We sell science kits through a large toy chain that reopens prices every year. It wants a pocket-sized, solar powered toy race car kit, which a child builds and then runs on the floor.

1. Volume: 50,000 kits a year.
2. Cost: aim for 2.50 dollars per kit for all pieces, without moulds and packaging. The chain will ask for less each year, so keep tooling and hand work simple.
3. A child of eight must be able to build it by hand, without tools, soldering, wet glue or batteries.
4. The solar supply on board is rated 1.1 V and 0.055 W in full sun. These figures go on the pack.
5. In full sun it must run straight ahead on a smooth, dry floor at 1 m/s or more. It must stop when a hand shades it.
6. Standing on its wheels, the finished car must fit a pack pocket 65 mm long, 50 mm wide and 16 mm high.
7. The finished car may weigh 10 g at most, to keep the filled pack within letter post.
8. A child's thumb may press down anywhere on the roof with 50 N, while the car is being built or when it stands on its wheels. Nothing may break or bend for good.
9. The body must come off again by hand, and the child should be able to see the drive working while the body is on.
10. It must look like a race car on the shelf, not like a block on wheels.
11. It must suit EN 71-1 for ages eight and up. No metal ends may be within reach on the finished car.

Processes and suppliers are open.

# The design

**What 8.6 g and 55 mW leave for driving**

1. **Friction sets the drive.** I budget 8.6 g, which is 84 mN. With 1 mm axles in plain plastic seats, friction of 0.3 and a small wheel of 3.9 mm radius, the drag is 0.3 × 84 × 0.5 / 3.9 = 3.2 mN. Axles of 2 mm would double it. Every running seat therefore gets play, and nothing else may touch a wheel.

2. **A coreless motor, 4 mm in diameter and 8 mm long.** A common toy can motor is about 15 mm high and weighs some 17 g, so it breaks the mass limit alone. The small motor draws 10 mA running and 30 mA stalled. The panel gives 50 mA, so it can feed the motor directly. With no storage, shade should stop the car.

3. **Two silicon cells side by side.** Each gives about 0.55 V, so two in series give 1.1 V. Their area is 2 × 6.7 × 25.6 = 343 mm², which receives 0.34 W in full sun; 55 mW asks for 16% efficiency. The bought panel measures 30 × 18 × 2.3 mm.

**Getting the power to the floor**

4. **One spur stage of 3:1.** At 7,000 rpm and with 9.6 mm tyres, the speed is 7,000 / 3 × π × 9.6 mm = 70 m/min, or 1.17 m/s. Thrust is 0.007 mN·m × 3 × 0.8 / 4.8 mm = 3.5 mN running, and 15 mN from standstill. Direct drive would start with only 6 mN, less than twice the axle drag. A 5:1 stage would need 40 teeth, and at module 0.3 that gear is wider than the tyre.

5. **Pinion and gear.** The pinion has 8 teeth, shifted by 0.5 module to relieve undercut; the gear has 24. At centres of 4.95 mm the contact ratio is 1.3. The gear's 7.9 mm tip circle clears the floor by 0.85 mm. The pinion is 2.5 mm wide and the gear 1.3 mm, which covers the axle's 0.3 mm of float each way.

6. **Motor across the car, in the same moulding as the axle seats.** A motor laid lengthwise would need a crown gear, whose depth of mesh a child would have to set. Here one pair of mould halves fixes the centre distance. A hairpin clip in the chassis holds the motor while the car is open. Two feet of the shell then lie on the ends of its can.

**Axles that a child can snap in**

7. **Seats open below, with hooks.** Round cross holes would need slides in the mould, and the gear would have to be threaded on inside the car. Instead each shaft is pushed up into slots 1.12 mm wide, and two hooks close under it. A front hook is an arm 1.1 mm thick. To let the shaft pass it moves 0.8 mm at about 8 mm from its root, a strain of 1.5 × 1.1 × 0.8 / 8² = 2%. ABS takes that once; clear polystyrene breaks near it. The rear hooks are only 6.2 mm long, so they taper from 0.95 to 0.75 mm and have a gusset at the root.

8. **Spring wire.** With 50 N over the front axle, each wheel carries 25 N at 3.1 mm from the middle of its boss. That gives 25 × 3.1 / 0.098 = 790 MPa. At the rear the lever is 2.45 mm and the stress 620 MPa. C45 would stay bent, even as usually tempered, so the shafts are drawn spring wire.

9. **A skid beside the gear.** It clears the floor by 0.3 mm, less than the gear, and is meant to ground first under a hand.

10. **Nylon hubs with rubber tyres.** Starting thrust is 15 mN, with roughly 42 mN on the rear wheels. That needs a grip of 0.36, which bare nylon doesn't give reliably. The hubs' outer ends are closed by 0.75 mm, which hides the shaft ends.

**Body and panel**

11. **The roof is open over the whole panel.** A panel under a tinted roof would lose light. The opening flares upward by 3 degrees and leaves about 0.3 mm on each side of the panel, so it also places it. A 10 × 15 × 1 mm foam pad sticks the panel to a table on the chassis. Rests 0.2 mm below its ends catch it under a thumb.

12. **Tinted polycarbonate shell, about 1.5 mm thick.** It is tough enough for snap latches and shows the drive. A window in the rear deck lies over the gear. Two posts locate the shell: the rear pin sits in a round socket, the front one in a slot that takes up pitch error. Two latches hold it down.

13. **Fairings over the rear wheels** give the race car look and set the width of 41.8 mm. The wheels lie well inside them.

**Making, at 50,000 a year**

- Chassis: ABS, injection moulded without slides. Each barb is formed through an opening beside it.
- Shell: PC, injection moulded in a polished mould without slides. The panel's opening lets steel through to the latches.
- Pinion and hubs: nylon. Axle gear: acetal. All are injection moulded, with three crush ribs in the bore, so ordinary bore tolerances will do.
- Tyres: natural rubber, compression moulded.
- Shafts: music wire, bought ready nickel plated and then cut, as plating the cut pieces can make such hard wire brittle; plain and alike at both ends.
- Foam pad: die cut from double-sided tape.
- Bought: motor and panel, wired together by the supplier. The two 0.6 mm leads lie in an open channel 1.3 mm wide, with the spare length looped in the nose.

**Assembly**

1. Before packing, stretch the tyres on the hubs, press the gear on the rear shaft against a depth stop, then press the wheels on both shafts.
2. The child sticks the pad on the table and leaves its upper liner on.
3. Push the pinion on the motor, snap the motor into its cradle and lay the leads.
4. Hold the panel on end, pass it through the roof's opening and press the shell home.
5. Peel the liner and lower the panel into the opening.
6. Snap the axles in from below.
7. Slide the gear until it runs freely. If the car runs backward, the leads are reversed, which a child can't mend; the supplier must check each set.

For service, a fingernail from below frees each latch. The shell lifts off over the panel, which stays stuck down; its foam has to give a little if it was stuck off centre.

**Check against the brief**

1. Volume: met; every process suits 50,000 a year.
2. Cost: not costed. Quotes for all pieces must be added up against 2.50 dollars before release. Moulds without slides, axles without bushes, snap joints and pre-wired electrics serve it.
3. Building by hand: to be tested with children. Sliding the gear into line is the fiddliest step.
4. Supply: met by the panel's rating, 1.1 V and 50 mA.
5. Speed: 1.17 m/s calculated, to be tested. Running thrust at that speed is 3.5 mN against 3.2 mN of axle drag. The tyres' rolling resistance, perhaps 0.02 × 84 = 1.7 mN, comes on top and brings the speed down to about 1 m/s, with no margin left. A lower ratio must be worked out: 2.5:1 would give about 1.1 m/s. A hair in a seat or a rubbing lead slows the car further or stalls it. Straight running is to be tested too. Stopping in shade is expected, as nothing stores energy and the motor's 10 mA take a fifth of full sun; it is to be tested, since a hand lets some skylight through.
6. Size: met, 55 × 41.8 × about 14 mm in a pocket of 65 × 50 × 16 mm.
7. Mass: not shown yet. The 8.6 g are a budget, against 10 g at most; the masses of all pieces and leads must be added up.
8. Thumb load: not met yet and to be tested, with six weak spots.
   - The front shaft reaches 790 MPa under a thumb in the middle, and about 1,030 MPa if the thumb lies 5 mm to one side. At the roof's edge, 12 mm out, one wheel takes 50 × (16.15 + 12) / 32.3 = 43.6 N, which makes 1,380 MPa. C45 is usually tempered to yield near 500 MPa, so both shafts are music wire, a drawn spring wire with a strength above 2,100 MPa at 1 mm. It starts to stay bent at about two thirds of that, or 1,400 MPa, so a press on the roof's edge must be tested. If the wire stays bent, the wheels must sit closer to the bosses.
   - The rear post's foot bears on about 1.6 mm² round its socket. That is 50 / 1.6 = 31 MPa, near the yield of ABS, until the shell's rim lands after 0.1 mm.
   - The shafts bow between their seats and press on their hooks, which may slip off or break. Under the full 50 N the rear one would sag by 61 × 23.6² / (8 × 10,100) = 0.42 mm in the middle, and by about 0.36 mm at the gear. A skid 0.5 mm above the floor would lead the gear by only 0.35 mm, and the gear might ground first; at 0.3 mm the skid leads by 0.55 mm. The hooks must sit lower, by a sag still to be worked out, though the gear may then leave its mesh when the car is lifted; whether it drops back in on the floor is to be tested.
   - The shell's latches are only 3 mm long. If the flank didn't give, 0.4 mm of travel would strain legs 1.1 mm thick by 7%. They are therefore 0.6 mm thick with a catch of 0.2 mm, for 1.5 × 0.6 × 0.2 / 3² = 2%; their hold is to be tested.
   - Until the axles are in, the chassis stands on its skid and the tips of its front hooks. A thumb above these puts 25 × 8.8 / 2.5 = 88 MPa on each arm, twice the yield of ABS. The chassis needs front feet that reach lower.
   - The panel spans 25.1 mm between its rests. Without help from the foam it sees 50 × 25.1 / 4 / 15.9 = 20 MPa; its supplier must say whether the cells stand that.
9. Removal and view: to be tested. The window over the gear is only 1.4 mm long, under tinted plastic; the view from below is open.
10. Looks: to be tested with the chain.
11. Metal ends: not met yet. The hubs cap the shafts, but I expect a wheel to slide off at about 20 N, which would bare the wire. The maker must press the wheels on, with wider and longer ribs in the hubs, too tight for a child to pull off; the fit has to be worked out and pull-tested, and adds a factory step. Hubs and shafts have 2 mm on each side to grow outward. The rest of EN 71-1 is to be tested too.

**Next**

1. Work out and draw the tighter wheels, the lower hooks, the front feet and the gears of lower ratio. The model below has none of them.
2. Hold its release until all are in: the wheels for the child's safety, the hooks and feet because the hooks may slip off or break, and the gears for the speed.

design.py (build123d, millimetres) builds the pieces and their assembly, and ends with product, the parts list, where each made piece names the folder of its shop programs. Its other words: bodies: what moves as one, the first standing still; joins: how the copies of a body hold; joints: a tree, each at 0 in the pose drawn; couples: gears, screws, belts and cables; rolls: how it runs on the floor; cables: drawn only; order: each copy with the way it comes from, and how far; show: about six seconds of the product at work; along: threaded on before the wire is fixed; limbs: a latch, tab or flap that bends as part of its piece; yearly: how many are made in a year; spec: the ratings, loads, sizes and flows of such a product; turn: leaves its place by turning; drives: what moves each axis. Part 1 of 2:

FILE: design.py
import math
from functools import cache

from build123d import *

# Solar racing car. x runs across the car, y from the nose to the tail.

DRAFT = 1  # degrees, on ribs and pockets
SHUT_OFF = 3  # degrees, in openings where the mould's halves slide on each other
LEAN = 0.03  # draft of the curved flanks, as a slope
WALL = 1.4  # deck and skirt
RIB = 1.0
LEAD_IN = 0.3

# Levels of the chassis
SILL = 4  # lower edge
WAIST = 5  # widest line
DECK = 6.5  # the shell stands on it
REAR_DECK, REAR_DECK_HALF = 10.7, 4.3  # a flat on the fairing, under the shell
LEDGE_Z, LEDGE_T = 11.3, 0.9  # a ledge in the fairing takes the shell's rim
REBATE = [(33, 8), (37, 8), (42.1, 8.6), (42.3, LEDGE_Z), (46, LEDGE_Z), (47.7, REAR_DECK), (53, REAR_DECK)]  # y, z along the ledge
SEAM = [(33, 12.6), (36, 12.2), (39, 11.2), (42, 9.75), (44, 8.95), (46, 8.7), (49, 8.6), (53, 8.6)]  # y, half width of the rim in it
BAND = [(SILL - 0.1, 0.5), (SILL + 0.4, 0.16), (WAIST + 0.1, 0), (DECK - 0.7, 0.03), (DECK, 0.1)]  # the flank: height, inset
SWEEP_Y, SWEEP = 10, 2  # from here to the nose the lower edge rises, degrees
MARKS, MARK_D, MARK_DEPTH, MARK_Y, MARK_PITCH = 5, 4, 0.1, 7.6, 5.2  # round marks on the deck; the outer two end at the shell's wall

# Shell, from nose to tail: y, half width, height of the widest line, height of the roof, fullness
SHELL_ROWS = [
    (0.1, 0.9, 6.3, 6.7, 0.56), (0.3, 4.5, 6.3, 7.9, 0.56), (1.8, 8, 6.3, 9.2, 0.58), (3.7, 11.1, 6.3, 10.1, 0.6),
    (6.5, 11.7, 6.3, 10.8, 0.62), (11, 12.3, 6.3, 11.5, 0.64), (19, 12.7, 6.3, 12.6, 0.65), (28, 12.8, 6.3, 13.5, 0.66),
    (37, 12.5, 6.3, 14, 0.69), (43, 10.8, 8.5, 14.1, 0.71), (48, 8.6, 10.6, 14, 0.7), (52, 7.4, 11.3, 13.8, 0.68),
    (54.6, 4.3, 12.1, 13.6, 0.64), (55, 0.9, 12.4, 12.9, 0.6)]
SHELL_ROOM_ROWS = [  # leave a wall of 1.5
    (1.8, 0.8, 6.1, 6.6, 0.56), (1.9, 3.9, 6.1, 7.3, 0.55), (3, 7, 6.1, 8.1, 0.6), (4.5, 9.8, 6.1, 8.8, 0.56),
    (6.9, 10.3, 6.1, 9.3, 0.6), (11, 10.9, 6.1, 10, 0.63), (19, 11.2, 6.1, 11.1, 0.66), (28, 11.4, 6.1, 12, 0.68),
    (37, 11, 6.1, 12.5, 0.71), (42.6, 9.3, 8.5, 12.6, 0.72), (47.6, 7.2, 10.5, 12.5, 0.68), (51.3, 6, 11.2, 12.4, 0.64),
    (53.3, 3.3, 11.4, 12.4, 0.7), (53.8, 0.8, 11.5, 12.1, 0.6)]
SEAM_GAP, RIM_GAP = 0.15, 0.1  # between the shell's arches and the chassis; between its rim and the ledge
RIM_FROM = 35  # from this y to the tail the shell's rim is blunt and lies in the ledge
TAIL_EDGE_Y, TAIL_EDGE_Z, TAIL_RISE = 44, 8.8, 15  # the tail's lower edge rises from here, degrees
BARS, BAR_PITCH, BAR_Y, BAR_Z = 5, 2.35, 47.7, 11.3  # tail grille: ribs below, flutes between them above
FLUTE_DEPTH = 0.35
FLUTE_ENDS = [54.2, 53.6, 52.1]  # from the middle outward
WEB_Y, WEB_T = 48.3, 0.6
EJECTOR_D, EJECTORS = 2.6, [(6.3, 6.4), (4.6, 44.6)]  # x, y of the round marks under the roof, on both sides

# Fairing, from the middle to the tip: x, y of the toe that blends into the flank, y of the front and the rear,
# height of the crest, tuck of the lower edge at the toe and at the rear, height of the underside
FAIRING_ROWS = [
    (0, 24, 37.2, 52, 12.1, 0.5, 0.5, 3.8), (7, 24, 37.2, 51.8, 12.1, 0.5, 0.5, 3.8), (12, 23, 37.2, 51.3, 12, 4, 0.5, 3.8),
    (12.9, 30, 37.3, 51.1, 11.9, 2.2, 0.5, 3.8), (14.6, 34, 37.3, 50.9, 11.8, 1, 0.5, 3.8), (17, 37.2, 37.5, 50.5, 11.6, 0.6, 0.5, 3.8),
    (19.1, 37.8, 37.8, 50, 11.4, 0.6, 0.6, 3.8), (20.1, 38.8, 38.8, 49, 10, 1.2, 1.2, 3.8), (20.8, 41.5, 41.5, 46.4, 6.9, 1.3, 1.3, 4.2),
    (20.9, 43.2, 43.2, 44.8, 5.4, 0.4, 0.4, 4.8)]
FAIRING_ROOM_ROWS = [  # leave a wall of 1.2; open below
    (0, 30, 38.2, 50.8, 10.9), (7, 30, 38.2, 50.6, 10.9), (11.2, 29.5, 38.2, 50.2, 10.8), (12.3, 32, 38.4, 50, 10.8),
    (13.6, 35.2, 38.4, 49.8, 10.7), (16.6, 38.2, 38.7, 49.4, 10.4), (18.4, 38.9, 39, 48.9, 10.3), (19, 39.6, 39.6, 48.2, 9.1),
    (19.6, 41.8, 41.8, 46.1, 6.6), (19.7, 43.2, 43.2, 44.8, 5.4)]

# Cross posts of the shell
POSTS = [(3.15, DECK), (46.35, REAR_DECK)]  # y, the deck that each stands on
POST_SPAN = 2.8
PIN_D, PIN_FLATS, PIN_L, PIN_GRIP = 1.9, 1.5, 1.9, 0.1  # square pins whose corners crush in the round sockets
SOCKET_D, SOCKET_L, SOCKET_SLOT = 3.6, 2, 0.3  # the front one is a slot, which takes up the pins' pitch

# Latches of the shell: a leg under each flank snaps through the deck
LATCH_X, LATCH_W, LATCH_T, LATCH_CATCH, LATCH_GAP = 9.5, 4, 0.6, 0.2, 0.05  # LATCH_X: the deck's edge that it catches
LATCH_ROOT, LATCH_RAMP, LATCH_RELIEF = 8, 1.1, 11.4  # the flank is relieved behind it, out to this x
LATCH_Z = DECK - WALL - LATCH_GAP  # top of its barb

# Wheels and axles
SHAFT_D = 1.0  # steel wire
BORE_PLAY, LAND_W = 0.15, 0.2  # hubs and gears clear their shafts, and grip them by three ribs of this width
SHAFT_GRIP, GRIP_L = 0.08, 1.6  # on an axle the ribs are so tight and so long: a thumb's 20 N slides them
SEAT_PLAY = 0.12
END_FLOAT = 0.3  # at each hub
TYRE_W, TYRE_T, TYRE_R, TYRE_STRETCH = 2.7, 1.5, 0.45, 0.3
BEAD_W, BEAD_H = 0.9, 0.2  # keeps the tyre on its rim
RIM_T, HUB_D, HUB_RECESS, HUB_CAP = 0.6, 2.4, 0.8, 0.75
ROOT_R = 0.2  # inside corners of hubs, gear and springs
FRONT_Y, FRONT_D, FRONT_HALF = 14, 7.8, 17.5  # axle, tyre, half the width over the tyres
REAR_Y, REAR_D, REAR_HALF = 44, 9.6, 15.6  # under the fairings
FRONT_Z, REAR_Z = FRONT_D / 2, REAR_D / 2
BOSS_R, BOSS_HALF, BOSS_NOTCH = 3.25, 13.75, 1.4  # the bosses bear the weight on the front axle
LUG_X, LUG_W, LUG_RELIEF = 8.9, 3.8, 0.2  # forks that keep the front axle square
SEAT_DEPTH, SEAT_LEAD = 1.3, 0.7  # forks and rear seats reach so far below the shaft's centre, the last of it as a funnel
BEARING_X = 11.3  # ribs that bear the rear axle, close to its wheels
SKID_X, SKID_Z, SKID_SLOT, SKID_L = -1.6, 0.3, 1.8, 4.6
BOSS_SEAT_Z = FRONT_Z + (SHAFT_D + SEAT_PLAY - BOSS_NOTCH) / 2
FRONT_STUB = BOSS_HALF + END_FLOAT  # x of the hubs' inner ends
REAR_STUB = BEARING_X + RIB + END_FLOAT
FRONT_SHAFT_L, REAR_SHAFT_L = 2 * (FRONT_HALF - HUB_CAP), 2 * (REAR_HALF - HUB_CAP)

# Snap hooks
CATCH, CATCH_GAP = 0.3, 0.075  # a barb cradles its shaft with this gap, and reaches so far past its centre
HOOK_GAP, HOOK_T, SLOT = 0.15, 0.9, 1.1  # HOOK_GAP: between shaft and arm; SLOT: room round a spring
FRONT_BARB_H, REAR_BARB_H = 1.8, 2.5  # long ramps, on which the shaft slides a hook aside and doesn't lock
HOOK_TRAVEL = SHAFT_D / 2 + CATCH
REAR_HOOK_X, REAR_HOOK_W, REAR_GUSSET_X = 7.5, 2, 9.9  # each rear hook hangs from the ledge, behind a window, and a gusset widens its root
REAR_HOOK_ROOT, REAR_HOOK_TIP, REAR_HOOK_Z = 0.95, 0.75, LEDGE_Z - LEDGE_T  # it tapers, and so bends evenly
FRONT_HOOK_X, FRONT_HOOK_W, FRONT_ROOT_X = 7.1, 1.6, -1.7  # each front hook is an arm beside the shaft, rooted past the car's middle
FRONT_ARM_T, FRONT_ARM_Z = 1.1, 7
CLIP_W = 2.6  # the motor clip is a hairpin spring in an opening of the deck
WINDOW_L = 1.4  # of the windows in the rear deck, along the car; over the hooks they run on under the shell's rim
SIGHT_X = (-5.3, -1.9)  # window over the axle gear

# Gears
MODULE, PRESSURE_ANGLE = 0.3, 20
PINION_TEETH, PINION_SHIFT, PINION_TIP, PINION_ROOT, PINION_W, PINION_CAP = 8, 0.5, 3.25, 1.75, 2.5, 0.6
PINION_GRIP = 0.1  # of its ribs on the motor's shaft
GEAR_TEETH, GEAR_TIP, GEAR_ROOT, GEAR_W, GEAR_HUB_L = 24, 7.9, 6.3, 1.3, 1.9
THINNING = 0.08  # of the gear's teeth, for backlash
RATIO = GEAR_TEETH / PINION_TEETH
CENTRES, MESH_ANGLE = 4.95, 38  # the motor lies ahead of the rear axle and above it; the teeth run free from 4.85, and overlap up to 5.07
PINION_X = -3.2  # its face toward the motor
GEAR_X = PINION_X - (PINION_W - GEAR_W) / 2
GEAR_WAY_X, GEAR_WAY_Y = (-6.3, -2.5), 37.7

# Coreless motor 4 x 8 and its bay
MOTOR_D, MOTOR_L, MOTOR_SHAFT, MOTOR_E = 4, 8, 0.7, 3.6
CAN_T, CAP_L, TERMINAL_PITCH, COMMUTATOR_L = 0.2, 1.4, 1.8, 0.9
PEDESTAL_D, PEDESTAL_L, NOSE_L, JOURNAL_L = 1.4, 5.2, 0.3, 0.9
MAGNET_D, MAGNET_L, COIL_D, COIL_T, COIL_L, DISC_T = 2.5, 4.4, 3.3, 0.25, 5.4, 0.6
MOTOR_X = PINION_X - PINION_W + PINION_CAP + MOTOR_E  # its front face
MOTOR_Y = REAR_Y - CENTRES * math.cos(math.radians(MESH_ANGLE))
MOTOR_Z = REAR_Z + CENTRES * math.sin(math.radians(MESH_ANGLE))
MOTOR_FLOAT, CHEEK_H, CLIP_ANGLE = 0.15, 0.7, 29
TROUGH_PLAY = 0.15  # all on the clip's side: the can seats toward the rear axle
CLIP_PRESS = 0.15  # the clip is moulded so far into the can, and so presses on it
CLIP_X, CLIP_FACE = MOTOR_X + MOTOR_L / 2, MOTOR_Y - MOTOR_D / 2 - 0.1  # its middle; the y of its leg, ahead of the can
CLIP_ROOT = CLIP_FACE - HOOK_T - SLOT - 0.1
FOOT_INSET = 0.9  # from each end of the can to a foot of the shell that holds it down
BAY_HALF, BAY_Y = 9.6, (28.5, 42.3)

# Solar panel: the opening in the shell's roof places it, and the sponge sticks it to the chassis
PANEL_W, PANEL_L, BACKING_T, PANEL_T = 18, 30, 0.8, 2.3
PANEL_Y, PANEL_Z, PANEL_TILT = 25.45, 10.35, 4.5  # middle of its underside
PANEL_PLAY = 0.1  # at the deck; the draft of the roof's opening brings it to 0.3 at the panel
PILLOW = [(0, 0), (0.4, 0.35), (0.72, 0.9), (0.92, 1.5), (1, 2.1)]  # the resin's edge: share of its height, inset
CELLS_W, CELLS_L, CELL_GAP, CELL_T = 13.6, 25.6, 0.2, 0.2
FINGERS, FINGER_PITCH, FINGER_W, FINGER_L, FINGER_SHIFT, STRIP_W = 5, 2.5, 0.2, 23.3, -0.6, 0.8
DOT_D, DOT_X = 0.8, 6.3  # a drop of solder behind the strip's left end
PAD_D, PAD_T, PAD_X, PAD_Y = 2, 0.4, 3.9, -12.4  # solder pads
LEAD_D, LEAD_WAY = 0.6, 1.3  # over the sleeve; the channel that takes both leads
SPONGE_W, SPONGE_L, SPONGE_T, SPONGE_R = 10, 15, 1, 0.5
TABLE_W, TABLE_L, TABLE_Y = 10.6, 15.6, 26  # a hollow table on the deck carries the sponge
RESTS, REST_L = [(6.2, 10.4), (7.7, 35.5)], 2  # x, y of the rests under the panel's ends, on both sides
REST_GAP = 0.2  # the panel meets them only when it is pressed
STRIP_Y, STRIP_HALF, STRIP_DROP = (19, 33.3), 10.3, 2.1  # ribs beside the roof's opening, which guide the panel into it
CORNER_X, CORNER_Y, CORNER_DROP = 8, (9, 11.3), 1.3  # guides round the panel's front corners
BULKHEAD_Y, BULKHEAD_Z = 41.9, 10.4  # back and lower edge of the wall behind the panel
TIE_X, TIE_Y = 8.4, 37.5  # on each side a rib, as deep as the ledge, ties the flank to that wall
OPENING_DROP = 3.3  # the roof's opening reaches so far under the panel
PANEL_PLANE = Plane(Location((0, PANEL_Y, PANEL_Z), (PANEL_TILT, 0, 0)))
SIDES = (1, -1)


def faired(rows):
    """Twice as many rows, on the smooth curves that the given rows steer."""
    def mix(*shares):
        return tuple(sum(share * row[i] for share, row in shares) for i in range(len(rows[0])))
    out = [rows[0]]
    for a, b, c in zip(rows, rows[1:], rows[2:]):
        out += [mix((1 / 2, a), (1 / 2, b)), mix((1 / 8, a), (3 / 4, b), (1 / 8, c))]
    return out + [mix((1 / 2, rows[-2]), (1 / 2, rows[-1])), rows[-1]]


def level(z, way=1):
    """A sketch plane at height z that looks up (1) or down (-1)."""
    return Plane((0, 0, z), x_dir=(1, 0, 0), z_dir=(0, 0, way))


def block(xs, ys, start, end, draft=DRAFT):
    """A box that has its size at the height start and narrows toward the height end (widens, if draft is negative)."""
    if draft < 0:
        more = abs(end - start) * math.tan(math.radians(-draft))
        return block((min(xs) - more, max(xs) + more), (min(ys) - more, max(ys) + more), end, start, -draft)
    way = 1 if end > start else -1
    with BuildPart() as box:
        with BuildSketch(level(start, way)):
            with Locations((sum(xs) / 2, way * sum(ys) / 2)):
                Rectangle(abs(xs[1] - xs[0]), abs(ys[1] - ys[0]))
        extrude(amount=abs(end - start), taper=draft)
    return box.part


def about(middle, width):
    return middle - width / 2, middle + width / 2


def across(outline, xs, round_at=None):
    """A (y, z) outline drawn across the car, from one x to the other. Its corners at the height round_at are rounded."""
    with BuildPart() as prism:
        with BuildSketch(Plane.YZ.offset(min(xs))) as section:
            Polygon(*outline, align=None)
            if round_at:
                fillet([corner for corner in section.vertices() if math.isclose(corner.Y, round_at)], 2 * ROOT_R)
        extrude(amount=max(xs) - min(xs), dir=(1, 0, 0))
    return prism.part


def along(outline, ys):
    """An (x, z) outline drawn along the car, from one y to the other."""
    with BuildPart() as prism:
        with BuildSketch(Plane.XZ.offset(-min(ys))):
            Polygon(*outline, align=None)
        extrude(amount=max(ys) - min(ys), dir=(0, 1, 0))
    return prism.part


def turned(outline):
    """An (r, z) outline revolved about z."""
    with BuildPart() as part:
        with BuildSketch(Plane.XZ):
            Polygon(*outline, align=None)
        revolve(axis=Axis.Z)
    return part.part


def notch(y, z, d, mouth, xs, lead=LEAD_IN):
    """A round seat across the car that opens, with draft and a lead-in, at the height mouth."""
    way = 1 if mouth > z else -1
    wide = d / 2 + LEAN * (abs(mouth - z) - lead)
    flank = [(d / 2, z), (wide, mouth - way * lead), (wide + lead, mouth + way * lead / 2), (wide + lead, mouth + way)]
    with BuildPart() as seat:
        with BuildSketch(Plane.YZ.offset(min(xs))):
            with BuildLine():
                Polyline(*[(y + u, v) for u, v in flank], *[(y - u, v) for u, v in flank[::-1]])
                ThreePointArc((y - d / 2, z), (y, z - way * d / 2), (y + d / 2, z))
            make_face()
        extrude(amount=max(xs) - min(xs), dir=(1, 0, 0))
    return seat.part


def under_panel(drop, xs, ys):
    """A block that stands on the deck and ends so far under the panel, parallel to it."""
    return block(xs, ys, DECK - WALL / 2, 15).split(PANEL_PLANE.offset(-drop), Keep.BOTTOM)


def over_rebate(lift):
    """All that lies above the fairing's ledge, raised by lift."""
    return across([*[(y, z + lift) for y, z in REBATE], (REBATE[-1][0], 16), (REBATE[0][0], 16)], (-20, 20))


def seam(grow, draft):
    """The outline of the shell's rim in the fairing, grown, as an upright prism that widens upward by draft."""
    with BuildPart() as prism:
        for rise in (-6, 6):
            more = grow + rise * math.tan(math.radians(draft))
            with BuildSketch(level(REAR_DECK + rise)):
                with BuildLine():
                    for side in SIDES:
                        Spline(*[(side * (half + more), y) for y, half in SEAM])
                    for y, half in (SEAM[0], SEAM[-1]):
                        Line((-half - more, y), (half + more, y))
                make_face()
        loft()
    return prism.part


# ---------------------------------------------------------------- the sculpted bodies

def canopy(rows, foot):
    """The shell's form: arches lofted from nose to tail, with flanks that run down to the height foot."""
    with BuildPart() as body:
        for y, half, base, top, full in faired(rows):
            rise, spread = full * (top - base), half + LEAN * (base - foot)
            with BuildSketch(Plane.XZ.offset(-y)):
                with BuildLine():
                    for side in SIDES:
                        Line((side * spread, foot), (side * half, base))
                        Bezier((side * half, base), (side * (half - LEAN * rise), base + rise), (side * half * full, top), (0, top))
                    Line((-spread, foot), (spread, foot))
                make_face()
        loft()
    return body.part


def fairing(rows):
    """Both wheel fairings as one arch, lofted from tip to tip. Rows without tucks are those of a room, open below."""
    rows = [row if len(row) > 5 else (*row, -2 * LEAN, -2 * LEAN, SILL - 1) for row in rows]
    with BuildPart() as body:
        for x, toe, front, rear, top, toe_tuck, rear_tuck, under in faired([(-row[0], *row[1:]) for row in rows[:0:-1]] + rows):
            crest, half, high, knee = (front + rear) / 2, (rear - front) / 2, top - WAIST, under + 0.3 * (WAIST - under)
            with BuildSketch(Plane.YZ.offset(x)):
                with BuildLine():
                    Bezier((toe + toe_tuck, under), (toe + 0.05 * toe_tuck, knee), (toe, WAIST))
                    Bezier((toe, WAIST), (toe + 0.01 * high, WAIST + 0.24 * high), (front + 0.02 * half, WAIST + 0.2 * high),
                           (front + 0.14 * half, WAIST + 0.68 * high), (crest - 0.42 * half, top), (crest, top))
                    Bezier((crest, top), (crest + 0.55 * half, top), (rear - 0.02 * high, WAIST + 0.58 * high), (rear, WAIST))
                    Bezier((rear, WAIST), (rear - 0.05 * rear_tuck, knee), (rear - rear_tuck, under))
                    Line((rear - rear_tuck, under), (toe + toe_tuck, under))
                make_face()
        loft()
    return body.part


def tray(levels, end):
    """The flat front of the chassis, under the shell's rim, lofted through (height, inset) and cut off at y = end."""
    rim = [Vector(half, y) for y, half, *_ in faired(SHELL_ROWS)[1:] if y < BAY_Y[1] - WALL]
    rim = [Vector(-p.X, p.Y) for p in rim[::-1]] + [Vector(0, SHELL_ROWS[0][0])] + rim
    inward = [(rim[min(k + 1, len(rim) - 1)] - rim[max(k - 1, 0)]).normalized().rotate(Axis.Z, 90) for k in range(len(rim))]
    with BuildPart() as body:
        for z, inset in levels:
            points = [p + n * (inset - BAND[-1][1]) for p, n in zip(rim, inward)]
            with BuildSketch(level(z)):
                with BuildLine():
                    Spline(*points)
                    Polyline(points[-1], (points[-1].X, end), (points[0].X, end), points[0])
                make_face()
        loft()
    return body.part


def tunnel(radius, half):
    """The half-round arch over the front axle, whose ends are the two bosses."""
    with BuildPart() as body:
        with Locations((0, FRONT_Y, SILL + 0.05)):
            Cylinder(radius, 2 * half, rotation=(0, 90, 0))
        add(block((-half, half), about(FRONT_Y, 3 * radius), SILL - 1, SILL + 2 * radius), mode=Mode.INTERSECT)
    return body.part


@cache
def fairing_skin():
    return fairing(FAIRING_ROWS)


@cache
def shell_skin():
    return canopy(SHELL_ROWS, DECK - 1)


@cache
def shell_room():
    return canopy(SHELL_ROOM_ROWS, DECK - 1.5)


# ---------------------------------------------------------------- chassis

def recesses(wall=0.0, floor=DECK - WALL / 2):
    """Ledge, rear deck and motor bay, which are sunk into the fairing, grown by a wall."""
    return [over_rebate(-wall * LEDGE_T / RIB) & seam(SEAM_GAP + wall, DRAFT / 2),
            block(about(0, 2 * (REAR_DECK_HALF + wall)), (BAY_Y[0], REBATE[-2][0] + wall), REAR_DECK - wall, 14, -DRAFT),
            block(about(0, 2 * (BAY_HALF + wall)), (BAY_Y[0] - wall, BAY_Y[1] + wall), floor, 15, -DRAFT)]


def table(wall=0.0):
    """Carries the sponge; with a wall, the hollow in it."""
    xs, ys = about(0, TABLE_W - 2 * wall), about(TABLE_Y, TABLE_L - 2 * wall)
    return block(xs, ys, SILL if wall else DECK - WALL / 2, 15).split(PANEL_PLANE.offset(-SPONGE_T - wall), Keep.BOTTOM)


@cache
def chassis_skin():
    with BuildPart() as skin:
        add(fairing_skin())
        add(recesses(), mode=Mode.SUBTRACT)
        add(tray(BAND, REAR_Y))
        add([tunnel(BOSS_R, BOSS_HALF), table()])
        split(bisect_by=level(SILL))
        split(bisect_by=Plane(Location((0, SWEEP_Y, SILL), (-SWEEP, 0, 0))))
    return skin.part


@cache
def chassis_room():
    """The hollow underside."""
    (front_y, _), (rear_y, _) = POSTS
    with BuildPart() as room:
        add(fairing(FAIRING_ROOM_ROWS))
        add(recesses(RIB, DECK - WALL), mode=Mode.SUBTRACT)
        add(tray([(SILL - 0.5, WALL), (DECK - WALL, WALL + 2 * LEAN)], REAR_Y + 1))
        add([tunnel(BOSS_R - WALL, BOSS_HALF - WALL), table(RIB + 0.1)])
        for side in SIDES:  # the ribs that bear the rear axle, each tied to the motor bay
            xs, ys = (side * BEARING_X, side * (BEARING_X + RIB)), about(REAR_Y, LUG_W)
            add(block(xs, (ys[0], 55), SILL + 0.1, 13, -DRAFT / 2), mode=Mode.SUBTRACT)
            add(block((side * BAY_HALF, side * (BEARING_X + RIB / 2)), (ys[0], ys[0] + RIB), DECK - WALL, 13, -DRAFT / 2), mode=Mode.SUBTRACT)
        with BuildSketch(level(DECK - SOCKET_L)):  # the front socket is tied to the nose
            SlotCenterToCenter(2 * front_y, SOCKET_D, rotation=90)
        extrude(amount=SOCKET_L, mode=Mode.SUBTRACT)
        with BuildSketch(level(REAR_DECK - SOCKET_L)):
            with Locations((0, rear_y)):
                Circle(SOCKET_D / 2)
        extrude(amount=SOCKET_L, mode=Mode.SUBTRACT)
    return room.part


def skid():
    """Two horns of a rib, ahead of the rear shaft and behind it."""
    (front, rear), (toe, heel) = about(REAR_Y, SKID_SLOT), about(REAR_Y, SKID_L)
    roof, wall = REAR_DECK - RIB / 2, FAIRING_ROOM_ROWS[0][3] + 0.3
    horns = [[(front + 0.1, DECK - 1), (front, SKID_Z + 1), (front - 0.5, SKID_Z), (toe, SKID_Z), (MOTOR_Y - 1.5, DECK - 1)],
             [(rear - 0.1, roof), (rear, SKID_Z + 1), (rear + 0.5, SKID_Z), (heel, SKID_Z), (wall, SILL + 0.5), (wall - 0.8, 8), (wall - 2.5, roof)]]
    return [across(horn, about(SKID_X, 2 * RIB)) & block(about(SKID_X, HOOK_T), (0, 55), SKID_Z - 0.1, 14, -DRAFT / 2) for horn in horns]


def barb_top(z):
    return z - SHAFT_D / 2 - CATCH_GAP


def barb(y, z, thick, high):
    """Outline of a hook's foot, behind and under the shaft at (y, z), from the front of its arm round to the back.
    The lip at its tip rises ahead of the shaft, so that a pull draws the hook shut."""
    face, tip, top = y + SHAFT_D / 2 + HOOK_GAP, y - CATCH, barb_top(z)
    lip = z - math.sqrt((z - top) ** 2 - CATCH ** 2)
    return [(face, top), (y - CATCH / 2, top), (tip, lip), (tip, top - 0.15), (face, top - high), (face + thick - 0.05, top - high), (face + thick, top)]


def both_front(shape):
    """The left front hook lies behind the shaft; the right one is the same, turned to lie ahead of it."""
    return [shape, shape.rotate(Axis((0, FRONT_Y, 0), (0, 0, 1)), 180)]


def front_opening():
    """In the deck, round a front hook's arm and down to its barb."""
    face = FRONT_Y + SHAFT_D / 2 + HOOK_GAP
    return block((FRONT_ROOT_X, LUG_X), (2 * FRONT_Y - face - 0.05, face + FRONT_ARM_T + SLOT), barb_top(FRONT_Z), 9, -SHUT_OFF)


def front_root():
    """Two ribs under the deck, from which a front hook's arm springs."""
    face, foot = FRONT_Y + SHAFT_D / 2 + HOOK_GAP, barb_top(FRONT_Z)
    return (block((-LUG_X - RIB / 2, FRONT_ROOT_X + 0.1), (face, face + FRONT_ARM_T + 0.1), foot, DECK - 0.1, -DRAFT)
            + block((FRONT_ROOT_X - RIB - 0.1, FRONT_ROOT_X + 0.1), (face, TABLE_Y - TABLE_L / 2 + RIB / 2), foot, DECK - 0.1, -DRAFT))


def front_hook():
    """Bends aside as the front shaft is pushed up into its forks, and is stiff against a pull."""
    foot = barb(FRONT_Y, FRONT_Z, FRONT_ARM_T, FRONT_BARB_H)
    (face, top), (back, _), xs = foot[0], foot[-1], about(FRONT_HOOK_X, FRONT_HOOK_W)
    with BuildPart() as hook:
        with BuildSketch(level(top)) as arm:
            Polygon((FRONT_ROOT_X - RIB / 2, face), (xs[1], face), (xs[1], back), (FRONT_ROOT_X + 0.05, back),
                    (FRONT_ROOT_X + 0.05, back + SLOT + 0.3), (FRONT_ROOT_X - RIB / 2, back + SLOT + 0.3), align=None)
            fillet(arm.vertices().sort_by_distance((FRONT_ROOT_X, back, 0))[0], 2 * ROOT_R)
        extrude(amount=FRONT_ARM_Z - top, taper=DRAFT / 2)
        add(across(foot[:-1] + [(back, top), (back, top + 0.1), (face, top + 0.1)], xs))
    return hook.part


def rear_lane(x):
    """The width of a rear hook and its window, which grows upward."""
    return block(about(x, REAR_HOOK_W), (30, 55), barb_top(REAR_Z), 13, -SHUT_OFF) + block(about(x, REAR_HOOK_W), (30, 55), barb_top(REAR_Z), 1)


def rear_window(x):
    """The window over a rear hook, down to its barb. Its front leans in below the motor bay's wall."""
    front, top = REAR_Y + SHAFT_D / 2 + HOOK_GAP - WINDOW_L, barb_top(REAR_Z)
    rear = front + WINDOW_L
    return across([(front - 0.02, 12.9), (front + 0.05, DECK - WALL), (front + 0.15, top), (rear, top), (rear + 0.08, 12.9)], about(x, 2 * REAR_HOOK_W)) & rear_lane(x)


def rear_leg(front, foot, xs):
    """A rear hook's leg: down its front from the ledge, round its foot, and up its back to a rounded root."""
    back, root = REAR_Y + SHAFT_D / 2 + HOOK_GAP + REAR_HOOK_ROOT, REAR_HOOK_Z + 0.02
    return across([*front, *foot, (back, root), (back + RIB, root), (back + RIB, root + 0.45)], xs, root)


def rear_hook(x):
    """Holds the rear axle up in its ribs."""
    foot = barb(REAR_Y, REAR_Z, REAR_HOOK_TIP, REAR_BARB_H)
    return rear_leg([(foot[0][0] + 0.06, REAR_HOOK_Z + 0.4)], foot, about(x, 2 * REAR_HOOK_W)) & rear_lane(x)


def rear_gusset(side):
    """Widens a rear hook toward its root, on the outer side."""
    (face, top), *_, back = barb(REAR_Y, REAR_Z, REAR_HOOK_TIP, REAR_BARB_H)
    front = [(face - RIB, REAR_HOOK_Z + 0.47), (face - RIB, REAR_HOOK_Z + 0.02), (face + 0.06, REAR_HOOK_Z + 0.02)]
    outline = [(REAR_HOOK_X, top), (REAR_HOOK_X + REAR_HOOK_W / 2 - 0.1, top), (REAR_GUSSET_X, REAR_HOOK_Z + 0.5), (REAR_HOOK_X, REAR_HOOK_Z + 0.5)]
    return rear_leg(front, [(face + 0.12, top), back], (0, side * 12)) & along([(side * x, z) for x, z in outline], (40, 50))


def clip_contact():
    """(y, z) where the clip bears on the motor's can."""
    radius, angle = MOTOR_D / 2 - CLIP_PRESS, math.radians(CLIP_ANGLE)
    return MOTOR_Y - radius * math.cos(angle), MOTOR_Z + radius * math.sin(angle)


def clip_lane(ys, top):
    """The width of the motor clip, which shrinks upward."""
    return block(about(CLIP_X, CLIP_W), ys, SILL, top, SHUT_OFF)


def motor_clip():
    """Hangs from the deck, turns up, and presses the motor down and back into its cradle."""
    (y, z), slope, bow = clip_contact(), 1 / math.tan(math.radians(CLIP_ANGLE)), SILL + HOOK_T
    nose = [(CLIP_FACE, z - (y - CLIP_FACE) * slope), (y + 0.05, z + 0.05 * slope), (y + 0.05, z + 0.4), (CLIP_FACE - 0.1, z + 1.3)]
    outline = [(CLIP_FACE - 2 * LEAN, SILL), *nose, (CLIP_FACE - HOOK_T, z + 1.3), (CLIP_FACE - HOOK_T - 4 * LEAN, bow),
               (CLIP_ROOT, bow), (CLIP_ROOT - 0.05, DECK - WALL / 2), (CLIP_ROOT - RIB / 2, DECK - WALL / 2), (CLIP_ROOT - RIB / 2, SILL)]
    return across(outline, about(CLIP_X, 2 * CLIP_W), bow) & clip_lane((30, 45), 12)


def clip_opening():
    """In the deck, round the motor clip."""
    return block(about(CLIP_X, CLIP_W + 2 * SLOT), (CLIP_ROOT, CLIP_FACE + 0.4), SILL, REAR_DECK, -SHUT_OFF)


def clip_window():
    """In the cradle, under the clip's nose."""
    return clip_lane((CLIP_FACE - HOOK_T / 2, CLIP_FACE + SLOT + 0.2), clip_contact()[1] + 0.25)


def latch_slot(side):
    """In the deck, for a latch of the shell."""
    return block((side * LATCH_X, side * (LATCH_X + LATCH_T + LATCH_CATCH + 0.1)), about(PANEL_Y, LATCH_W + 0.7), DECK - WALL, DECK + 1, -DRAFT)


def sight():
    return block(SIGHT_X, about(REAR_Y - 0.05, WINDOW_L), REAR_DECK - RIB - 0.2, 13, -SHUT_OFF)


def from_rear_axle(distance):
    """(y, z) on the line from the rear axle through the motor's axis."""
    return REAR_Y - distance * math.cos(math.radians(MESH_ANGLE)), REAR_Z + distance * math.sin(math.radians(MESH_ANGLE))


def gear_way():
    """Room for the pinion and the axle gear, open below."""
    return block(GEAR_WAY_X, (GEAR_WAY_Y, REAR_Y), DECK - WALL, REAR_DECK - RIB - 0.2, SHUT_OFF) + block(GEAR_WAY_X, (GEAR_WAY_Y, REAR_Y), DECK - WALL, SILL, -DRAFT)


@cache
def make_chassis():
    seat, cheek = SHAFT_D + SEAT_PLAY, MOTOR_Z + CHEEK_H
    can_xs = (MOTOR_X - MOTOR_FLOAT, MOTOR_X + MOTOR_L + MOTOR_FLOAT)
    trough_y, trough_z = from_rear_axle(CENTRES + TROUGH_PLAY / 2)
    with BuildPart() as chassis:
        add(chassis_skin())
        add(chassis_room(), mode=Mode.SUBTRACT)
        add(skid())

        # motor cradle: a trough in the deck, with cheeks and an end wall
        with BuildSketch(Plane.YZ.offset(GEAR_WAY_X[1] - 0.2)):
            with Locations((MOTOR_Y, MOTOR_Z)):
                Circle(MOTOR_D / 2 + RIB)
            with Locations((MOTOR_Y, DECK - WALL / 2)):
                Rectangle(2 * MOTOR_D, 2 * MOTOR_D, align=(Align.CENTER, Align.MIN), mode=Mode.SUBTRACT)
        extrude(amount=can_xs[1] + RIB - GEAR_WAY_X[1] + 0.2)
        add(block((GEAR_WAY_X[1] - 0.4, can_xs[1] - 0.3), (MOTOR_Y - MOTOR_D / 2 - RIB - 0.1, BAY_Y[1] + RIB / 2), DECK - WALL / 2, cheek))
        add(block((can_xs[1] - 0.5, can_xs[1] + RIB), (MOTOR_Y - MOTOR_D / 2, BAY_Y[1] + RIB / 2), DECK - WALL / 2, MOTOR_Z - LEAD_D))
        add(notch(trough_y, trough_z, MOTOR_D + TROUGH_PLAY, cheek, can_xs) & block((-20, 20), (0, BAY_Y[1]), 0, 20, 0), mode=Mode.SUBTRACT)
        add(notch(MOTOR_Y, MOTOR_Z, PEDESTAL_D + 0.4, cheek, (GEAR_WAY_X[1] - 1, MOTOR_X)), mode=Mode.SUBTRACT)
        add([gear_way(), sight()], mode=Mode.SUBTRACT)

        # rests under the panel, and the rib that keeps the leads against the table
        (front_x, front_y), (rear_x, rear_y) = RESTS
        for side in SIDES:
            add(under_panel(REST_GAP, about(side * front_x, REST_L), about(front_y, RIB)))
            add(under_panel(REST_GAP, about(side * rear_x, RIB + 0.1), about(rear_y, REST_L)))
        add(block(about(TABLE_W / 2 + LEAD_WAY + RIB / 2, RIB), about(PANEL_Y - 1, 2 * LATCH_W), DECK - WALL / 2, DECK + 2 * LEAD_D))

        # forks and seats of the axles, open below
        for side in SIDES:
            fork, rib = side * (LUG_X + RIB / 2), side * (BEARING_X + RIB / 2)
            add(block(about(fork, RIB + 0.1), about(FRONT_Y, LUG_W), FRONT_Z - SEAT_DEPTH, DECK - 0.05, -DRAFT))
            add(block(about(rib, RIB), about(REAR_Y, LUG_W), SILL + 0.1, REAR_Z - SEAT_DEPTH, DRAFT / 2))
            add(notch(FRONT_Y, FRONT_Z + LUG_RELIEF, seat, FRONT_Z - SEAT_DEPTH, about(fork, 1.5 * RIB), SEAT_LEAD), mode=Mode.SUBTRACT)
            add(notch(REAR_Y, REAR_Z, seat, REAR_Z - SEAT_DEPTH, about(rib, 1.5 * RIB), SEAT_LEAD), mode=Mode.SUBTRACT)
            with Locations((side * (BOSS_HALF - WALL / 2), FRONT_Y, BOSS_SEAT_Z)):
                Cylinder(BOSS_NOTCH / 2, 1.5 * WALL, rotation=(0, 90, 0), mode=Mode.SUBTRACT)

        # snap hooks and motor clip, each with an opening through which the mould forms its barb
        add(both_front(front_root()))
        add(block(about(CLIP_X, CLIP_W + 0.2), (CLIP_ROOT - RIB, CLIP_ROOT + 0.1), SILL, DECK - WALL / 2, -DRAFT))
        add([*both_front(front_opening()), clip_opening(), clip_window()], mode=Mode.SUBTRACT)
        add([*both_front(front_hook()), motor_clip()])
        for side in SIDES:
            add(rear_gusset(side))
            add([rear_window(side * REAR_HOOK_X), latch_slot(side)], mode=Mode.SUBTRACT)
            add(rear_hook(side * REAR_HOOK_X))

        # sockets of the shell's posts, and the marks on the deck
        for y, z in POSTS:
            with Locations((0, y, z)):
                CounterSinkHole((PIN_D - PIN_GRIP) / 2, PIN_D / 2 + 0.1, SOCKET_L + 0.1, 90)
        with BuildSketch(level(DECK)):
            with Locations((0, POSTS[0][0])):
                SlotCenterToCenter(SOCKET_SLOT, PIN_D - PIN_GRIP, rotation=90)
        extrude(amount=-SOCKET_L - 0.1, mode=Mode.SUBTRACT)
        with BuildSketch(level(DECK)):
            with Locations((0, MARK_Y)):
                with GridLocations(MARK_PITCH, 0, MARKS, 1):
                    Circle(MARK_D / 2)
                Rectangle(2 * (STRIP_HALF - 0.2), 2 * MARK_D, mode=Mode.INTERSECT)
        extrude(amount=-MARK_DEPTH, mode=Mode.SUBTRACT)
    return chassis.part


# ---------------------------------------------------------------- shell

@cache
def shell_underside():
    """All that lies below the shell's rim: deck, front bosses, fairing with its ledge, and the air under the tail."""
    tail = TAIL_EDGE_Z + (80 - TAIL_EDGE_Y) * math.tan(math.radians(TAIL_RISE))
    with BuildPart() as under:
        add(across([(-25, -20), (80, -20), (80, tail), (TAIL_EDGE_Y, TAIL_EDGE_Z), (TAIL_EDGE_Y, DECK), (-25, DECK)], (-35, 35)))
        add(fairing_skin().moved(Location((0, -SEAM_GAP / 2, SEAM_GAP))) - over_rebate(RIM_GAP).moved(Location((0, -SEAM_GAP, 0))))
        add(tunnel(BOSS_R + SEAM_GAP, BOSS_HALF + 1))
    return under.part


@cache
def shell_body():
    """The shell's form, with its flanks cut back to a blunt rim where they sink into the fairing."""
    return shell_skin() - (over_rebate(-1) - seam(0, -DRAFT / 2)).split(Plane.XZ.offset(-RIM_FROM), Keep.BOTTOM)


def above(plane, xs, ys, radius=0):
    """An upright prism that stands on a sloping plane."""
    with BuildPart() as prism:
        with BuildSketch():
            with Locations((sum(xs) / 2, sum(ys) / 2)):
                sizes = abs(xs[1] - xs[0]), abs(ys[1] - ys[0])
                RectangleRounded(*sizes, radius) if radius else Rectangle(*sizes)
        extrude(amount=20)
        split(bisect_by=plane)
    return prism.part


def bar_xs():
    return [(k - (BARS - 1) / 2) * BAR_PITCH for k in range(BARS)]


def shell_fittings():
    """What hangs under the roof: the guides of the panel, the roots of the latches, the wall behind the panel with its ties, and the ribs of the tail."""
    strips = above(PANEL_PLANE.offset(-STRIP_DROP), about(0, 2 * STRIP_HALF), STRIP_Y, RIB)
    corners = [above(PANEL_PLANE.offset(-CORNER_DROP), (side * CORNER_X, side * STRIP_HALF), CORNER_Y) for side in SIDES]
    roots = [block((side * LATCH_X, side * LATCH_RELIEF), about(PANEL_Y, LATCH_W + 0.6), LATCH_ROOT, 12, -DRAFT) for side in SIDES]
    bulkhead = block(about(0, 24), (BULKHEAD_Y - 2, BULKHEAD_Y), BULKHEAD_Z, 15, -DRAFT / 2)
    ties = [block((side * TIE_X, side * 11), (TIE_Y, BAY_Y[1]), DECK + 1, 15, -DRAFT / 2) for side in SIDES]
    bars = [block(about(x, RIB), (BAR_Y, 56), BAR_Z, 15, -DRAFT) for x in bar_xs()]
    webs = [block(about(side * 1.5 * BAR_PITCH, BAR_PITCH), about(WEB_Y, WEB_T), BAR_Z + 0.3, 15, -DRAFT) for side in SIDES]
    return [strips, *corners, *roots, bulkhead, *ties, *bars, *webs]


@cache
def shell_hollow():
    with BuildPart() as marks:
        with BuildSketch(level(DECK + 1)):
            with Locations(*[(side * x, y) for x, y in EJECTORS for side in SIDES]):
                Circle(EJECTOR_D / 2)
        extrude(amount=8)
        add(shell_room().moved(Location((0, 0, MARK_DEPTH))), mode=Mode.INTERSECT)
    relief = block(about(0, 2 * LATCH_RELIEF), about(PANEL_Y, LATCH_W + 0.6), LATCH_ROOT, DECK - 0.5, -2 * DRAFT)
    return (shell_room() + marks.part).cut(*shell_fittings()) + relief


def latch_lane():
    """The width of both latches, which grows upward."""
    return block(about(0, 40), about(PANEL_Y, LATCH_W), LATCH_Z, 16, -SHUT_OFF) + block(about(0, 40), about(PANEL_Y, LATCH_W), LATCH_Z, 1)


@cache
def panel_opening():
    """The roof is open over the whole panel. Between the latches the opening goes on down to their barbs."""
    xs, ys = about(0, PANEL_W + 2 * PANEL_PLAY), about(PANEL_Y, PANEL_L + 2 * PANEL_PLAY)
    with BuildPart() as opening:
        add(block(xs, ys, DECK, 18, -SHUT_OFF))
        split(bisect_by=PANEL_PLANE.offset(-OPENING_DROP))
        add(block(about(0, 2 * (LATCH_X + LATCH_GAP)), (0, 55), LATCH_Z, 15, -DRAFT / 2) & latch_lane())
    return opening.part


def latch(side):
    """Its barb points inward, under the deck. A fingernail from below pushes it free."""
    face, tip, foot = LATCH_X + LATCH_GAP, LATCH_X - LATCH_CATCH, LATCH_Z - LATCH_RAMP
    outline = [(face - 0.1, LATCH_ROOT + 0.5), (face - 0.1, LATCH_Z), (tip, LATCH_Z), (tip, LATCH_Z - 0.2), (face + 0.1, foot),
               (face + LATCH_T - 0.05, foot), (face + LATCH_T, LATCH_ROOT + 0.5)]
    return along([(side * x, z) for x, z in outline], about(PANEL_Y, 2 * LATCH_W)) & latch_lane()


def motor_foot(x):
    """Reaches down from the wall behind the panel and lies on the motor's can, so that the pinion can't leave its mesh."""
    with BuildPart() as foot:
        add(block(about(x, RIB), (MOTOR_Y, BULKHEAD_Y - 0.05), MOTOR_Z + 1.3, REAR_DECK + 0.5, -DRAFT))
        with Locations((x, MOTOR_Y, MOTOR_Z)):
            Cylinder(MOTOR_D / 2, 3 * RIB, rotation=(0, 90, 0), mode=Mode.SUBTRACT)
    return foot.part


def shell_legs():
    """What reaches below the shell's rim, apart from the posts."""
    return [*[latch(side) for side in SIDES], *[motor_foot(CLIP_X + side * (MOTOR_L / 2 - FOOT_INSET)) for side in SIDES]]


@cache
def tail_flutes():
    with BuildPart() as flutes:
        for k, end in enumerate(FLUTE_ENDS):
            for side in SIDES:
                add(block(about(side * (k + 0.5) * BAR_PITCH, BAR_PITCH - RIB), (BAR_Y, end), BAR_Z, 15, 0))
        add(shell_skin().moved(Location((0, 0, -FLUTE_DEPTH))), mode=Mode.SUBTRACT)
    return flutes.part


def post(y, z):
    """A cross of ribs that stands on the deck at height z, with its pin below."""
    with BuildPart() as cross:
        add(block(about(0, POST_SPAN), about(y, RIB), z, z + 5, -DRAFT))
        add(block(about(0, RIB), about(y, POST_SPAN), z, z + 5, -DRAFT))
        with BuildSketch(level(z - PIN_L)):
            with Locations((0, y)):
                Circle(PIN_D / 2)
                Rectangle(PIN_FLATS, PIN_FLATS, rotation=45, mode=Mode.INTERSECT)
        extrude(amount=PIN_L + 0.5)
        with Locations((0, y, z - PIN_L)):  # lead-in
            Cone(PIN_D / 2 - LEAD_IN, PIN_D / 2 - LEAD_IN + 8, 10, align=(Align.CENTER, Align.CENTER, Align.MIN), mode=Mode.INTERSECT)
    return cross.part


@cache
def make_shell():
    in_wall = shell_skin().moved(Location((0, 0, -0.5)))
    with BuildPart() as shell:
        add(shell_body())
        add(shell_hollow(), mode=Mode.SUBTRACT)
        add(shell_underside(), mode=Mode.SUBTRACT)
        add(shell_legs())
        add(panel_opening(), mode=Mode.SUBTRACT)
        add(tail_flutes(), mode=Mode.SUBTRACT)
        for y, z in POSTS:
            add(post(y, z) - (block((-3, 3), about(y, 6), z + 0.3, 20, 0) - in_wall))
    return shell.part


def make_sponge():
    """Foam with two adhesive faces."""
    with BuildPart() as sponge:
        with BuildSketch():
            RectangleRounded(SPONGE_W, SPONGE_L, SPONGE_R)
        extrude(amount=SPONGE_T)
    return sponge.part


# ---------------------------------------------------------------- wheels, shafts and gears, each about its z axis

def ribbed_bore(shaft_d, grip):
    """Section of a bore that clears its shaft, with three ribs that crush on it."""
    radius = (shaft_d + BORE_PLAY) / 2
    with BuildSketch() as bore:
        Circle(radius)
        with PolarLocations(radius, 3):
            Rectangle(radius, LAND_W, mode=Mode.SUBTRACT)
        Circle((shaft_d - grip) / 2)
    return bore.sketch


def funnel(shaft_d, z, way):
    """The lead-in of a ribbed bore that is entered at height z, going up (1) or down (-1)."""
    radius = (shaft_d + BORE_PLAY) / 2
    return turned([(0, z), (radius + 0.05, z), (radius - 0.17, z + way * LEAD_IN), (0, z + way * LEAD_IN)])


def hub(tyre_d, length):
    """The outer face lies on z = 0, the stub that takes the shaft points to +z."""
    rim, boss, bore, middle = tyre_d / 2 - TYRE_T, HUB_D / 2, (SHAFT_D + BORE_PLAY) / 2, TYRE_W / 2
    inner, web, taper, ribs = rim - RIM_T, TYRE_W - HUB_RECESS - 0.2, 0.02, HUB_CAP + GRIP_L + LEAD_IN
    with BuildPart() as wheel:
        with BuildSketch(Plane.XZ) as section:
            Polygon((0, 0), (boss - 0.2, 0), (boss - taper, 0.2), (boss, HUB_RECESS), (inner - taper, HUB_RECESS), (inner, 0), (rim - 0.1, 0), (rim, 0.1),
                    (rim, middle - BEAD_W / 2), (rim + BEAD_H, middle - BEAD_W / 2 + BEAD_H), (rim + BEAD_H, middle + BEAD_W / 2 - BEAD_H), (rim, middle + BEAD_W / 2),
                    (rim, TYRE_W - 0.1), (rim - 0.1, TYRE_W), (inner, TYRE_W), (inner - taper, web), (boss + taper, web), (boss - taper, length - 0.1), (boss - 0.1, length),
                    (bore + LEAD_IN / 2, length), (bore, length - LEAD_IN), (bore, ribs - 0.1), (0, ribs - 0.1), align=None)
            fillet([corner for corner in section.vertices() if round(corner.Y, 2) in (HUB_RECESS, round(web, 2))], ROOT_R)
        revolve(axis=Axis.Z)
        extrude(level(HUB_CAP) * ribbed_bore(SHAFT_D, SHAFT_GRIP), amount=ribs - HUB_CAP, dir=(0, 0, 1), mode=Mode.SUBTRACT)
        add(funnel(SHAFT_D - 0.1, ribs - 0.1, -1), mode=Mode.SUBTRACT)
    return wheel.part


def make_front_hub():
    return hub(FRONT_D, FRONT_HALF - FRONT_STUB)


def make_rear_hub():
    return hub(REAR_D, REAR_HALF - REAR_STUB)


def tyre(d):
    """Drawn as moulded: its bore is smaller than the rim, and has a groove for the rim's bead."""
    bore, middle = d / 2 - TYRE_T - TYRE_STRETCH / 2, TYRE_W / 2
    with BuildPart() as ring:
        with BuildSketch(Plane.XZ) as section:
            Polygon((bore, 0), (d / 2, 0), (d / 2, TYRE_W), (bore, TYRE_W), (bore, middle + BEAD_W / 2 + 0.05), (bore + BEAD_H + 0.05, middle + BEAD_W / 2 - BEAD_H),
                    (bore + BEAD_H + 0.05, middle - BEAD_W / 2 + BEAD_H), (bore, middle - BEAD_W / 2 - 0.05), align=None)
            fillet(section.vertices().group_by(Axis.X)[-1], TYRE_R)
        revolve(axis=Axis.Z)
    return ring.part


def make_front_tyre():
    return tyre(FRONT_D)


def make_rear_tyre():
    return tyre(REAR_D)


def shaft(length):
    with BuildPart() as wire:
        Cylinder(SHAFT_D / 2, length)
        chamfer(wire.edges().filter_by(GeomType.CIRCLE), LEAD_IN / 2)
    return wire.part


def make_front_shaft():
    return shaft(FRONT_SHAFT_L)


def make_rear_shaft():
    return shaft(REAR_SHAFT_L)

def teeth(count, tip_d, root_d, shift=0, thinning=0):
    """Outline of an involute spur gear with round roots, with a tooth on +x."""
    angle = math.radians(PRESSURE_ANGLE)
    pitch, tip = MODULE * count / 2, tip_d / 2
    base, root = pitch * math.cos(angle), root_d / 2
    thick = MODULE * (math.pi / 2 + 2 * shift * math.tan(angle)) - thinning

    def flank(radius, side, tooth):
        roll = math.acos(min(base / radius, 1))
        turn = 2 * math.pi * tooth / count + side * (thick / (2 * pitch) + math.tan(angle) - angle - math.tan(roll) + roll)
        return radius * math.cos(turn), radius * math.sin(turn)

    radii = [base + (tip - base) * (k / 4) ** 1.5 for k in range(5)]
    with BuildSketch() as gear:
        with BuildLine():
            for tooth in range(count):
                for side in SIDES:
                    Spline(*[flank(radius, side, tooth) for radius in radii])
                ThreePointArc(flank(tip, -1, tooth), flank(tip, 0, tooth), flank(tip, 1, tooth))
                ThreePointArc(flank(base, 1, tooth), flank(root, 0, tooth + 0.5), flank(base, -1, tooth + 1))
        make_face()
    return gear.sketch


def make_pinion():
    """Pushed on the motor's shaft as far as its closed end."""
    with BuildPart() as pinion:
        extrude(teeth(PINION_TEETH, PINION_TIP, PINION_ROOT, shift=PINION_SHIFT), amount=PINION_W, dir=(0, 0, 1))
        extrude(ribbed_bore(MOTOR_SHAFT, PINION_GRIP), amount=PINION_W - PINION_CAP, dir=(0, 0, 1), mode=Mode.SUBTRACT)
        add(funnel(MOTOR_SHAFT, 0, 1), mode=Mode.SUBTRACT)
    return pinion.part


def make_axle_gear():
    """Its maker presses it on the plain shaft against a depth stop; a thumb can slide it into line with the pinion."""
    ends = about(GEAR_W / 2, GEAR_HUB_L)
    with BuildPart() as gear:
        extrude(teeth(GEAR_TEETH, GEAR_TIP, GEAR_ROOT, thinning=THINNING), amount=GEAR_W, dir=(0, 0, 1))
        with Locations((0, 0, GEAR_W / 2)):
            Cylinder(HUB_D / 2, GEAR_HUB_L)
        fillet(gear.edges(Select.NEW), ROOT_R)
        extrude(level(ends[0]) * ribbed_bore(SHAFT_D, SHAFT_GRIP), amount=GEAR_HUB_L, dir=(0, 0, 1), mode=Mode.SUBTRACT)
        add(funnel(SHAFT_D, ends[0], 1), mode=Mode.SUBTRACT)
    return gear.part


# ---------------------------------------------------------------- bought: the motor, with its front face on z = 0 and its shaft toward +z

def make_motor_can():
    """Drawn steel cup, which also closes the magnet's flux."""
    with BuildPart() as can:
        Cylinder(MOTOR_D / 2, MOTOR_L, align=(Align.CENTER, Align.CENTER, Align.MAX))
        fillet(can.edges().group_by(Axis.Z)[-1], 0.3)
        with Locations((0, 0, -CAN_T)):
            Cylinder(MOTOR_D / 2 - CAN_T, MOTOR_L, align=(Align.CENTER, Align.CENTER, Align.MAX), mode=Mode.SUBTRACT)
        Hole(PEDESTAL_D / 2)
    return can.part


def make_motor_bearing():
    """Sintered pedestal with a journal at each end."""
    bore, outer, end = MOTOR_SHAFT / 2 + 0.02, PEDESTAL_D / 2, -PEDESTAL_L
    return turned([(bore, NOSE_L), (outer, NOSE_L), (outer, end), (bore, end), (bore, end + JOURNAL_L), (bore + 0.1, end + JOURNAL_L),
                   (bore + 0.1, NOSE_L - JOURNAL_L), (bore, NOSE_L - JOURNAL_L)])


def make_motor_magnet():
    """Ring magnet that stands inside the coil."""
    with BuildPart() as magnet:
        with BuildSketch(level(-PEDESTAL_L)):
            Circle(MAGNET_D / 2)
            Circle(PEDESTAL_D / 2, mode=Mode.SUBTRACT)
        extrude(amount=MAGNET_L)
    return magnet.part


DISC_Z = -PEDESTAL_L - 0.15  # the coil's disc, just behind the pedestal
SHAFT_END_Z = DISC_Z - DISC_T - COMMUTATOR_L


def make_motor_shaft():
    with BuildPart() as spindle:
        with BuildSketch(level(SHAFT_END_Z)):
            Circle(MOTOR_SHAFT / 2)
        extrude(amount=MOTOR_E - SHAFT_END_Z)
        chamfer(spindle.edges().group_by(Axis.Z)[-1], 0.1)
    return spindle.part


def make_motor_coil():
    """Hollow winding on its disc, with the commutator behind."""
    bore, outer, back = MOTOR_SHAFT / 2, COIL_D / 2, DISC_Z - DISC_T
    return turned([(bore, DISC_Z), (outer - COIL_T, DISC_Z), (outer - COIL_T, back + COIL_L), (outer, back + COIL_L), (outer, back),
                   (bore + 0.15, back), (bore + 0.15, SHAFT_END_Z), (bore, SHAFT_END_Z)])


def make_motor_brushes():
    """Two terminals through the end cap, each with a leaf that lies on the commutator."""
    radius, z = MOTOR_SHAFT / 2 + 0.15, SHAFT_END_Z + 0.2
    with BuildPart() as pair:
        with BuildSketch(level(-MOTOR_L - 0.2)):
            with GridLocations(0, TERMINAL_PITCH, 1, 2):
                Rectangle(LEAD_D, 0.4)
        extrude(amount=z + MOTOR_L + 0.6)
        with BuildSketch(level(z)):
            with PolarLocations(radius + 0.05, 2):
                with Locations((0, TERMINAL_PITCH / 4)):
                    Rectangle(0.1, TERMINAL_PITCH / 2 + 0.4)
                with Locations((-0.15, TERMINAL_PITCH / 2)):
                    Rectangle(0.4, 0.4)
        extrude(amount=0.4)
    return pair.part


def make_motor_cap():
    """Plastic end cap."""
    outer, floor = MOTOR_D / 2 - CAN_T, SHAFT_END_Z - 0.2
    with BuildPart() as cap:
        add(turned([(0, -MOTOR_L), (outer, -MOTOR_L), (outer, CAP_L - MOTOR_L), (outer - 0.3, CAP_L - MOTOR_L), (outer - 0.3, floor), (0, floor)]))
        add(make_motor_brushes(), mode=Mode.SUBTRACT)
    return cap.part


# ---------------------------------------------------------------- bought: the solar panel, with its back on z = 0

def make_panel_backing():
    with BuildPart() as backing:
        with BuildSketch():
            RectangleRounded(PANEL_W, PANEL_L, 0.3)
        extrude(amount=BACKING_T)
    return backing.part


def make_panel_resin():
    """A pillow of clear resin, dark over its backing."""
    with BuildPart() as resin:
        for share, inset in PILLOW:
            with BuildSketch(level(BACKING_T + share * (PANEL_T - BACKING_T))):
                RectangleRounded(PANEL_W - 2 * inset, PANEL_L - 2 * inset, 0.3)
        loft()
        with BuildSketch(level(PANEL_T)):  # the cells are drawn flush with its face
            with GridLocations((CELLS_W + CELL_GAP) / 2, 0, 2, 1):
                Rectangle((CELLS_W - CELL_GAP) / 2, CELLS_L)
        extrude(amount=-CELL_T, mode=Mode.SUBTRACT)
    return resin.part


def front_contacts():
    """Five fingers, and the solder strip across the front of each cell."""
    front = -CELLS_L / 2
    with BuildSketch(level(PANEL_T)) as contacts:
        with Locations((0, front + STRIP_W / 2)):
            with GridLocations((CELLS_W + CELL_GAP) / 2, 0, 2, 1):
                Rectangle((CELLS_W - CELL_GAP) / 2, STRIP_W)
        with Locations((FINGER_SHIFT, front + STRIP_W + FINGER_L / 2)):
            with GridLocations(FINGER_PITCH, 0, FINGERS, 1):
                Rectangle(FINGER_W, FINGER_L)
        with Locations((DOT_X, front + STRIP_W + DOT_D / 3)):
            Circle(DOT_D / 2)
    return contacts.sketch


def make_panel_cells():
    """Two cells side by side, in series."""
    with BuildPart() as cells:
        with BuildSketch(level(PANEL_T)):
            with GridLocations((CELLS_W + CELL_GAP) / 2, 0, 2, 1):
                Rectangle((CELLS_W - CELL_GAP) / 2, CELLS_L)
        extrude(amount=-CELL_T)
        extrude(front_contacts(), amount=CELL_T / 2, dir=(0, 0, -1), mode=Mode.SUBTRACT)
    return cells.part


def make_panel_conductors():
    with BuildPart() as conductors:
        extrude(front_contacts(), amount=CELL_T / 2, dir=(0, 0, -1))
        with BuildSketch():  # solder pads
            with Locations((PAD_X, PAD_Y), (-PAD_X, PAD_Y)):
                Circle(PAD_D / 2)
        extrude(amount=-PAD_T)
    return conductors.part


def on_axle(x, y, z, way, turn=0):
    """The place of a piece whose z axis runs across the car, toward +x (1) or -x (-1)."""
    return Location((x, y, z), (turn, 0, 0)) * Rot(0, 90 * way, 0)
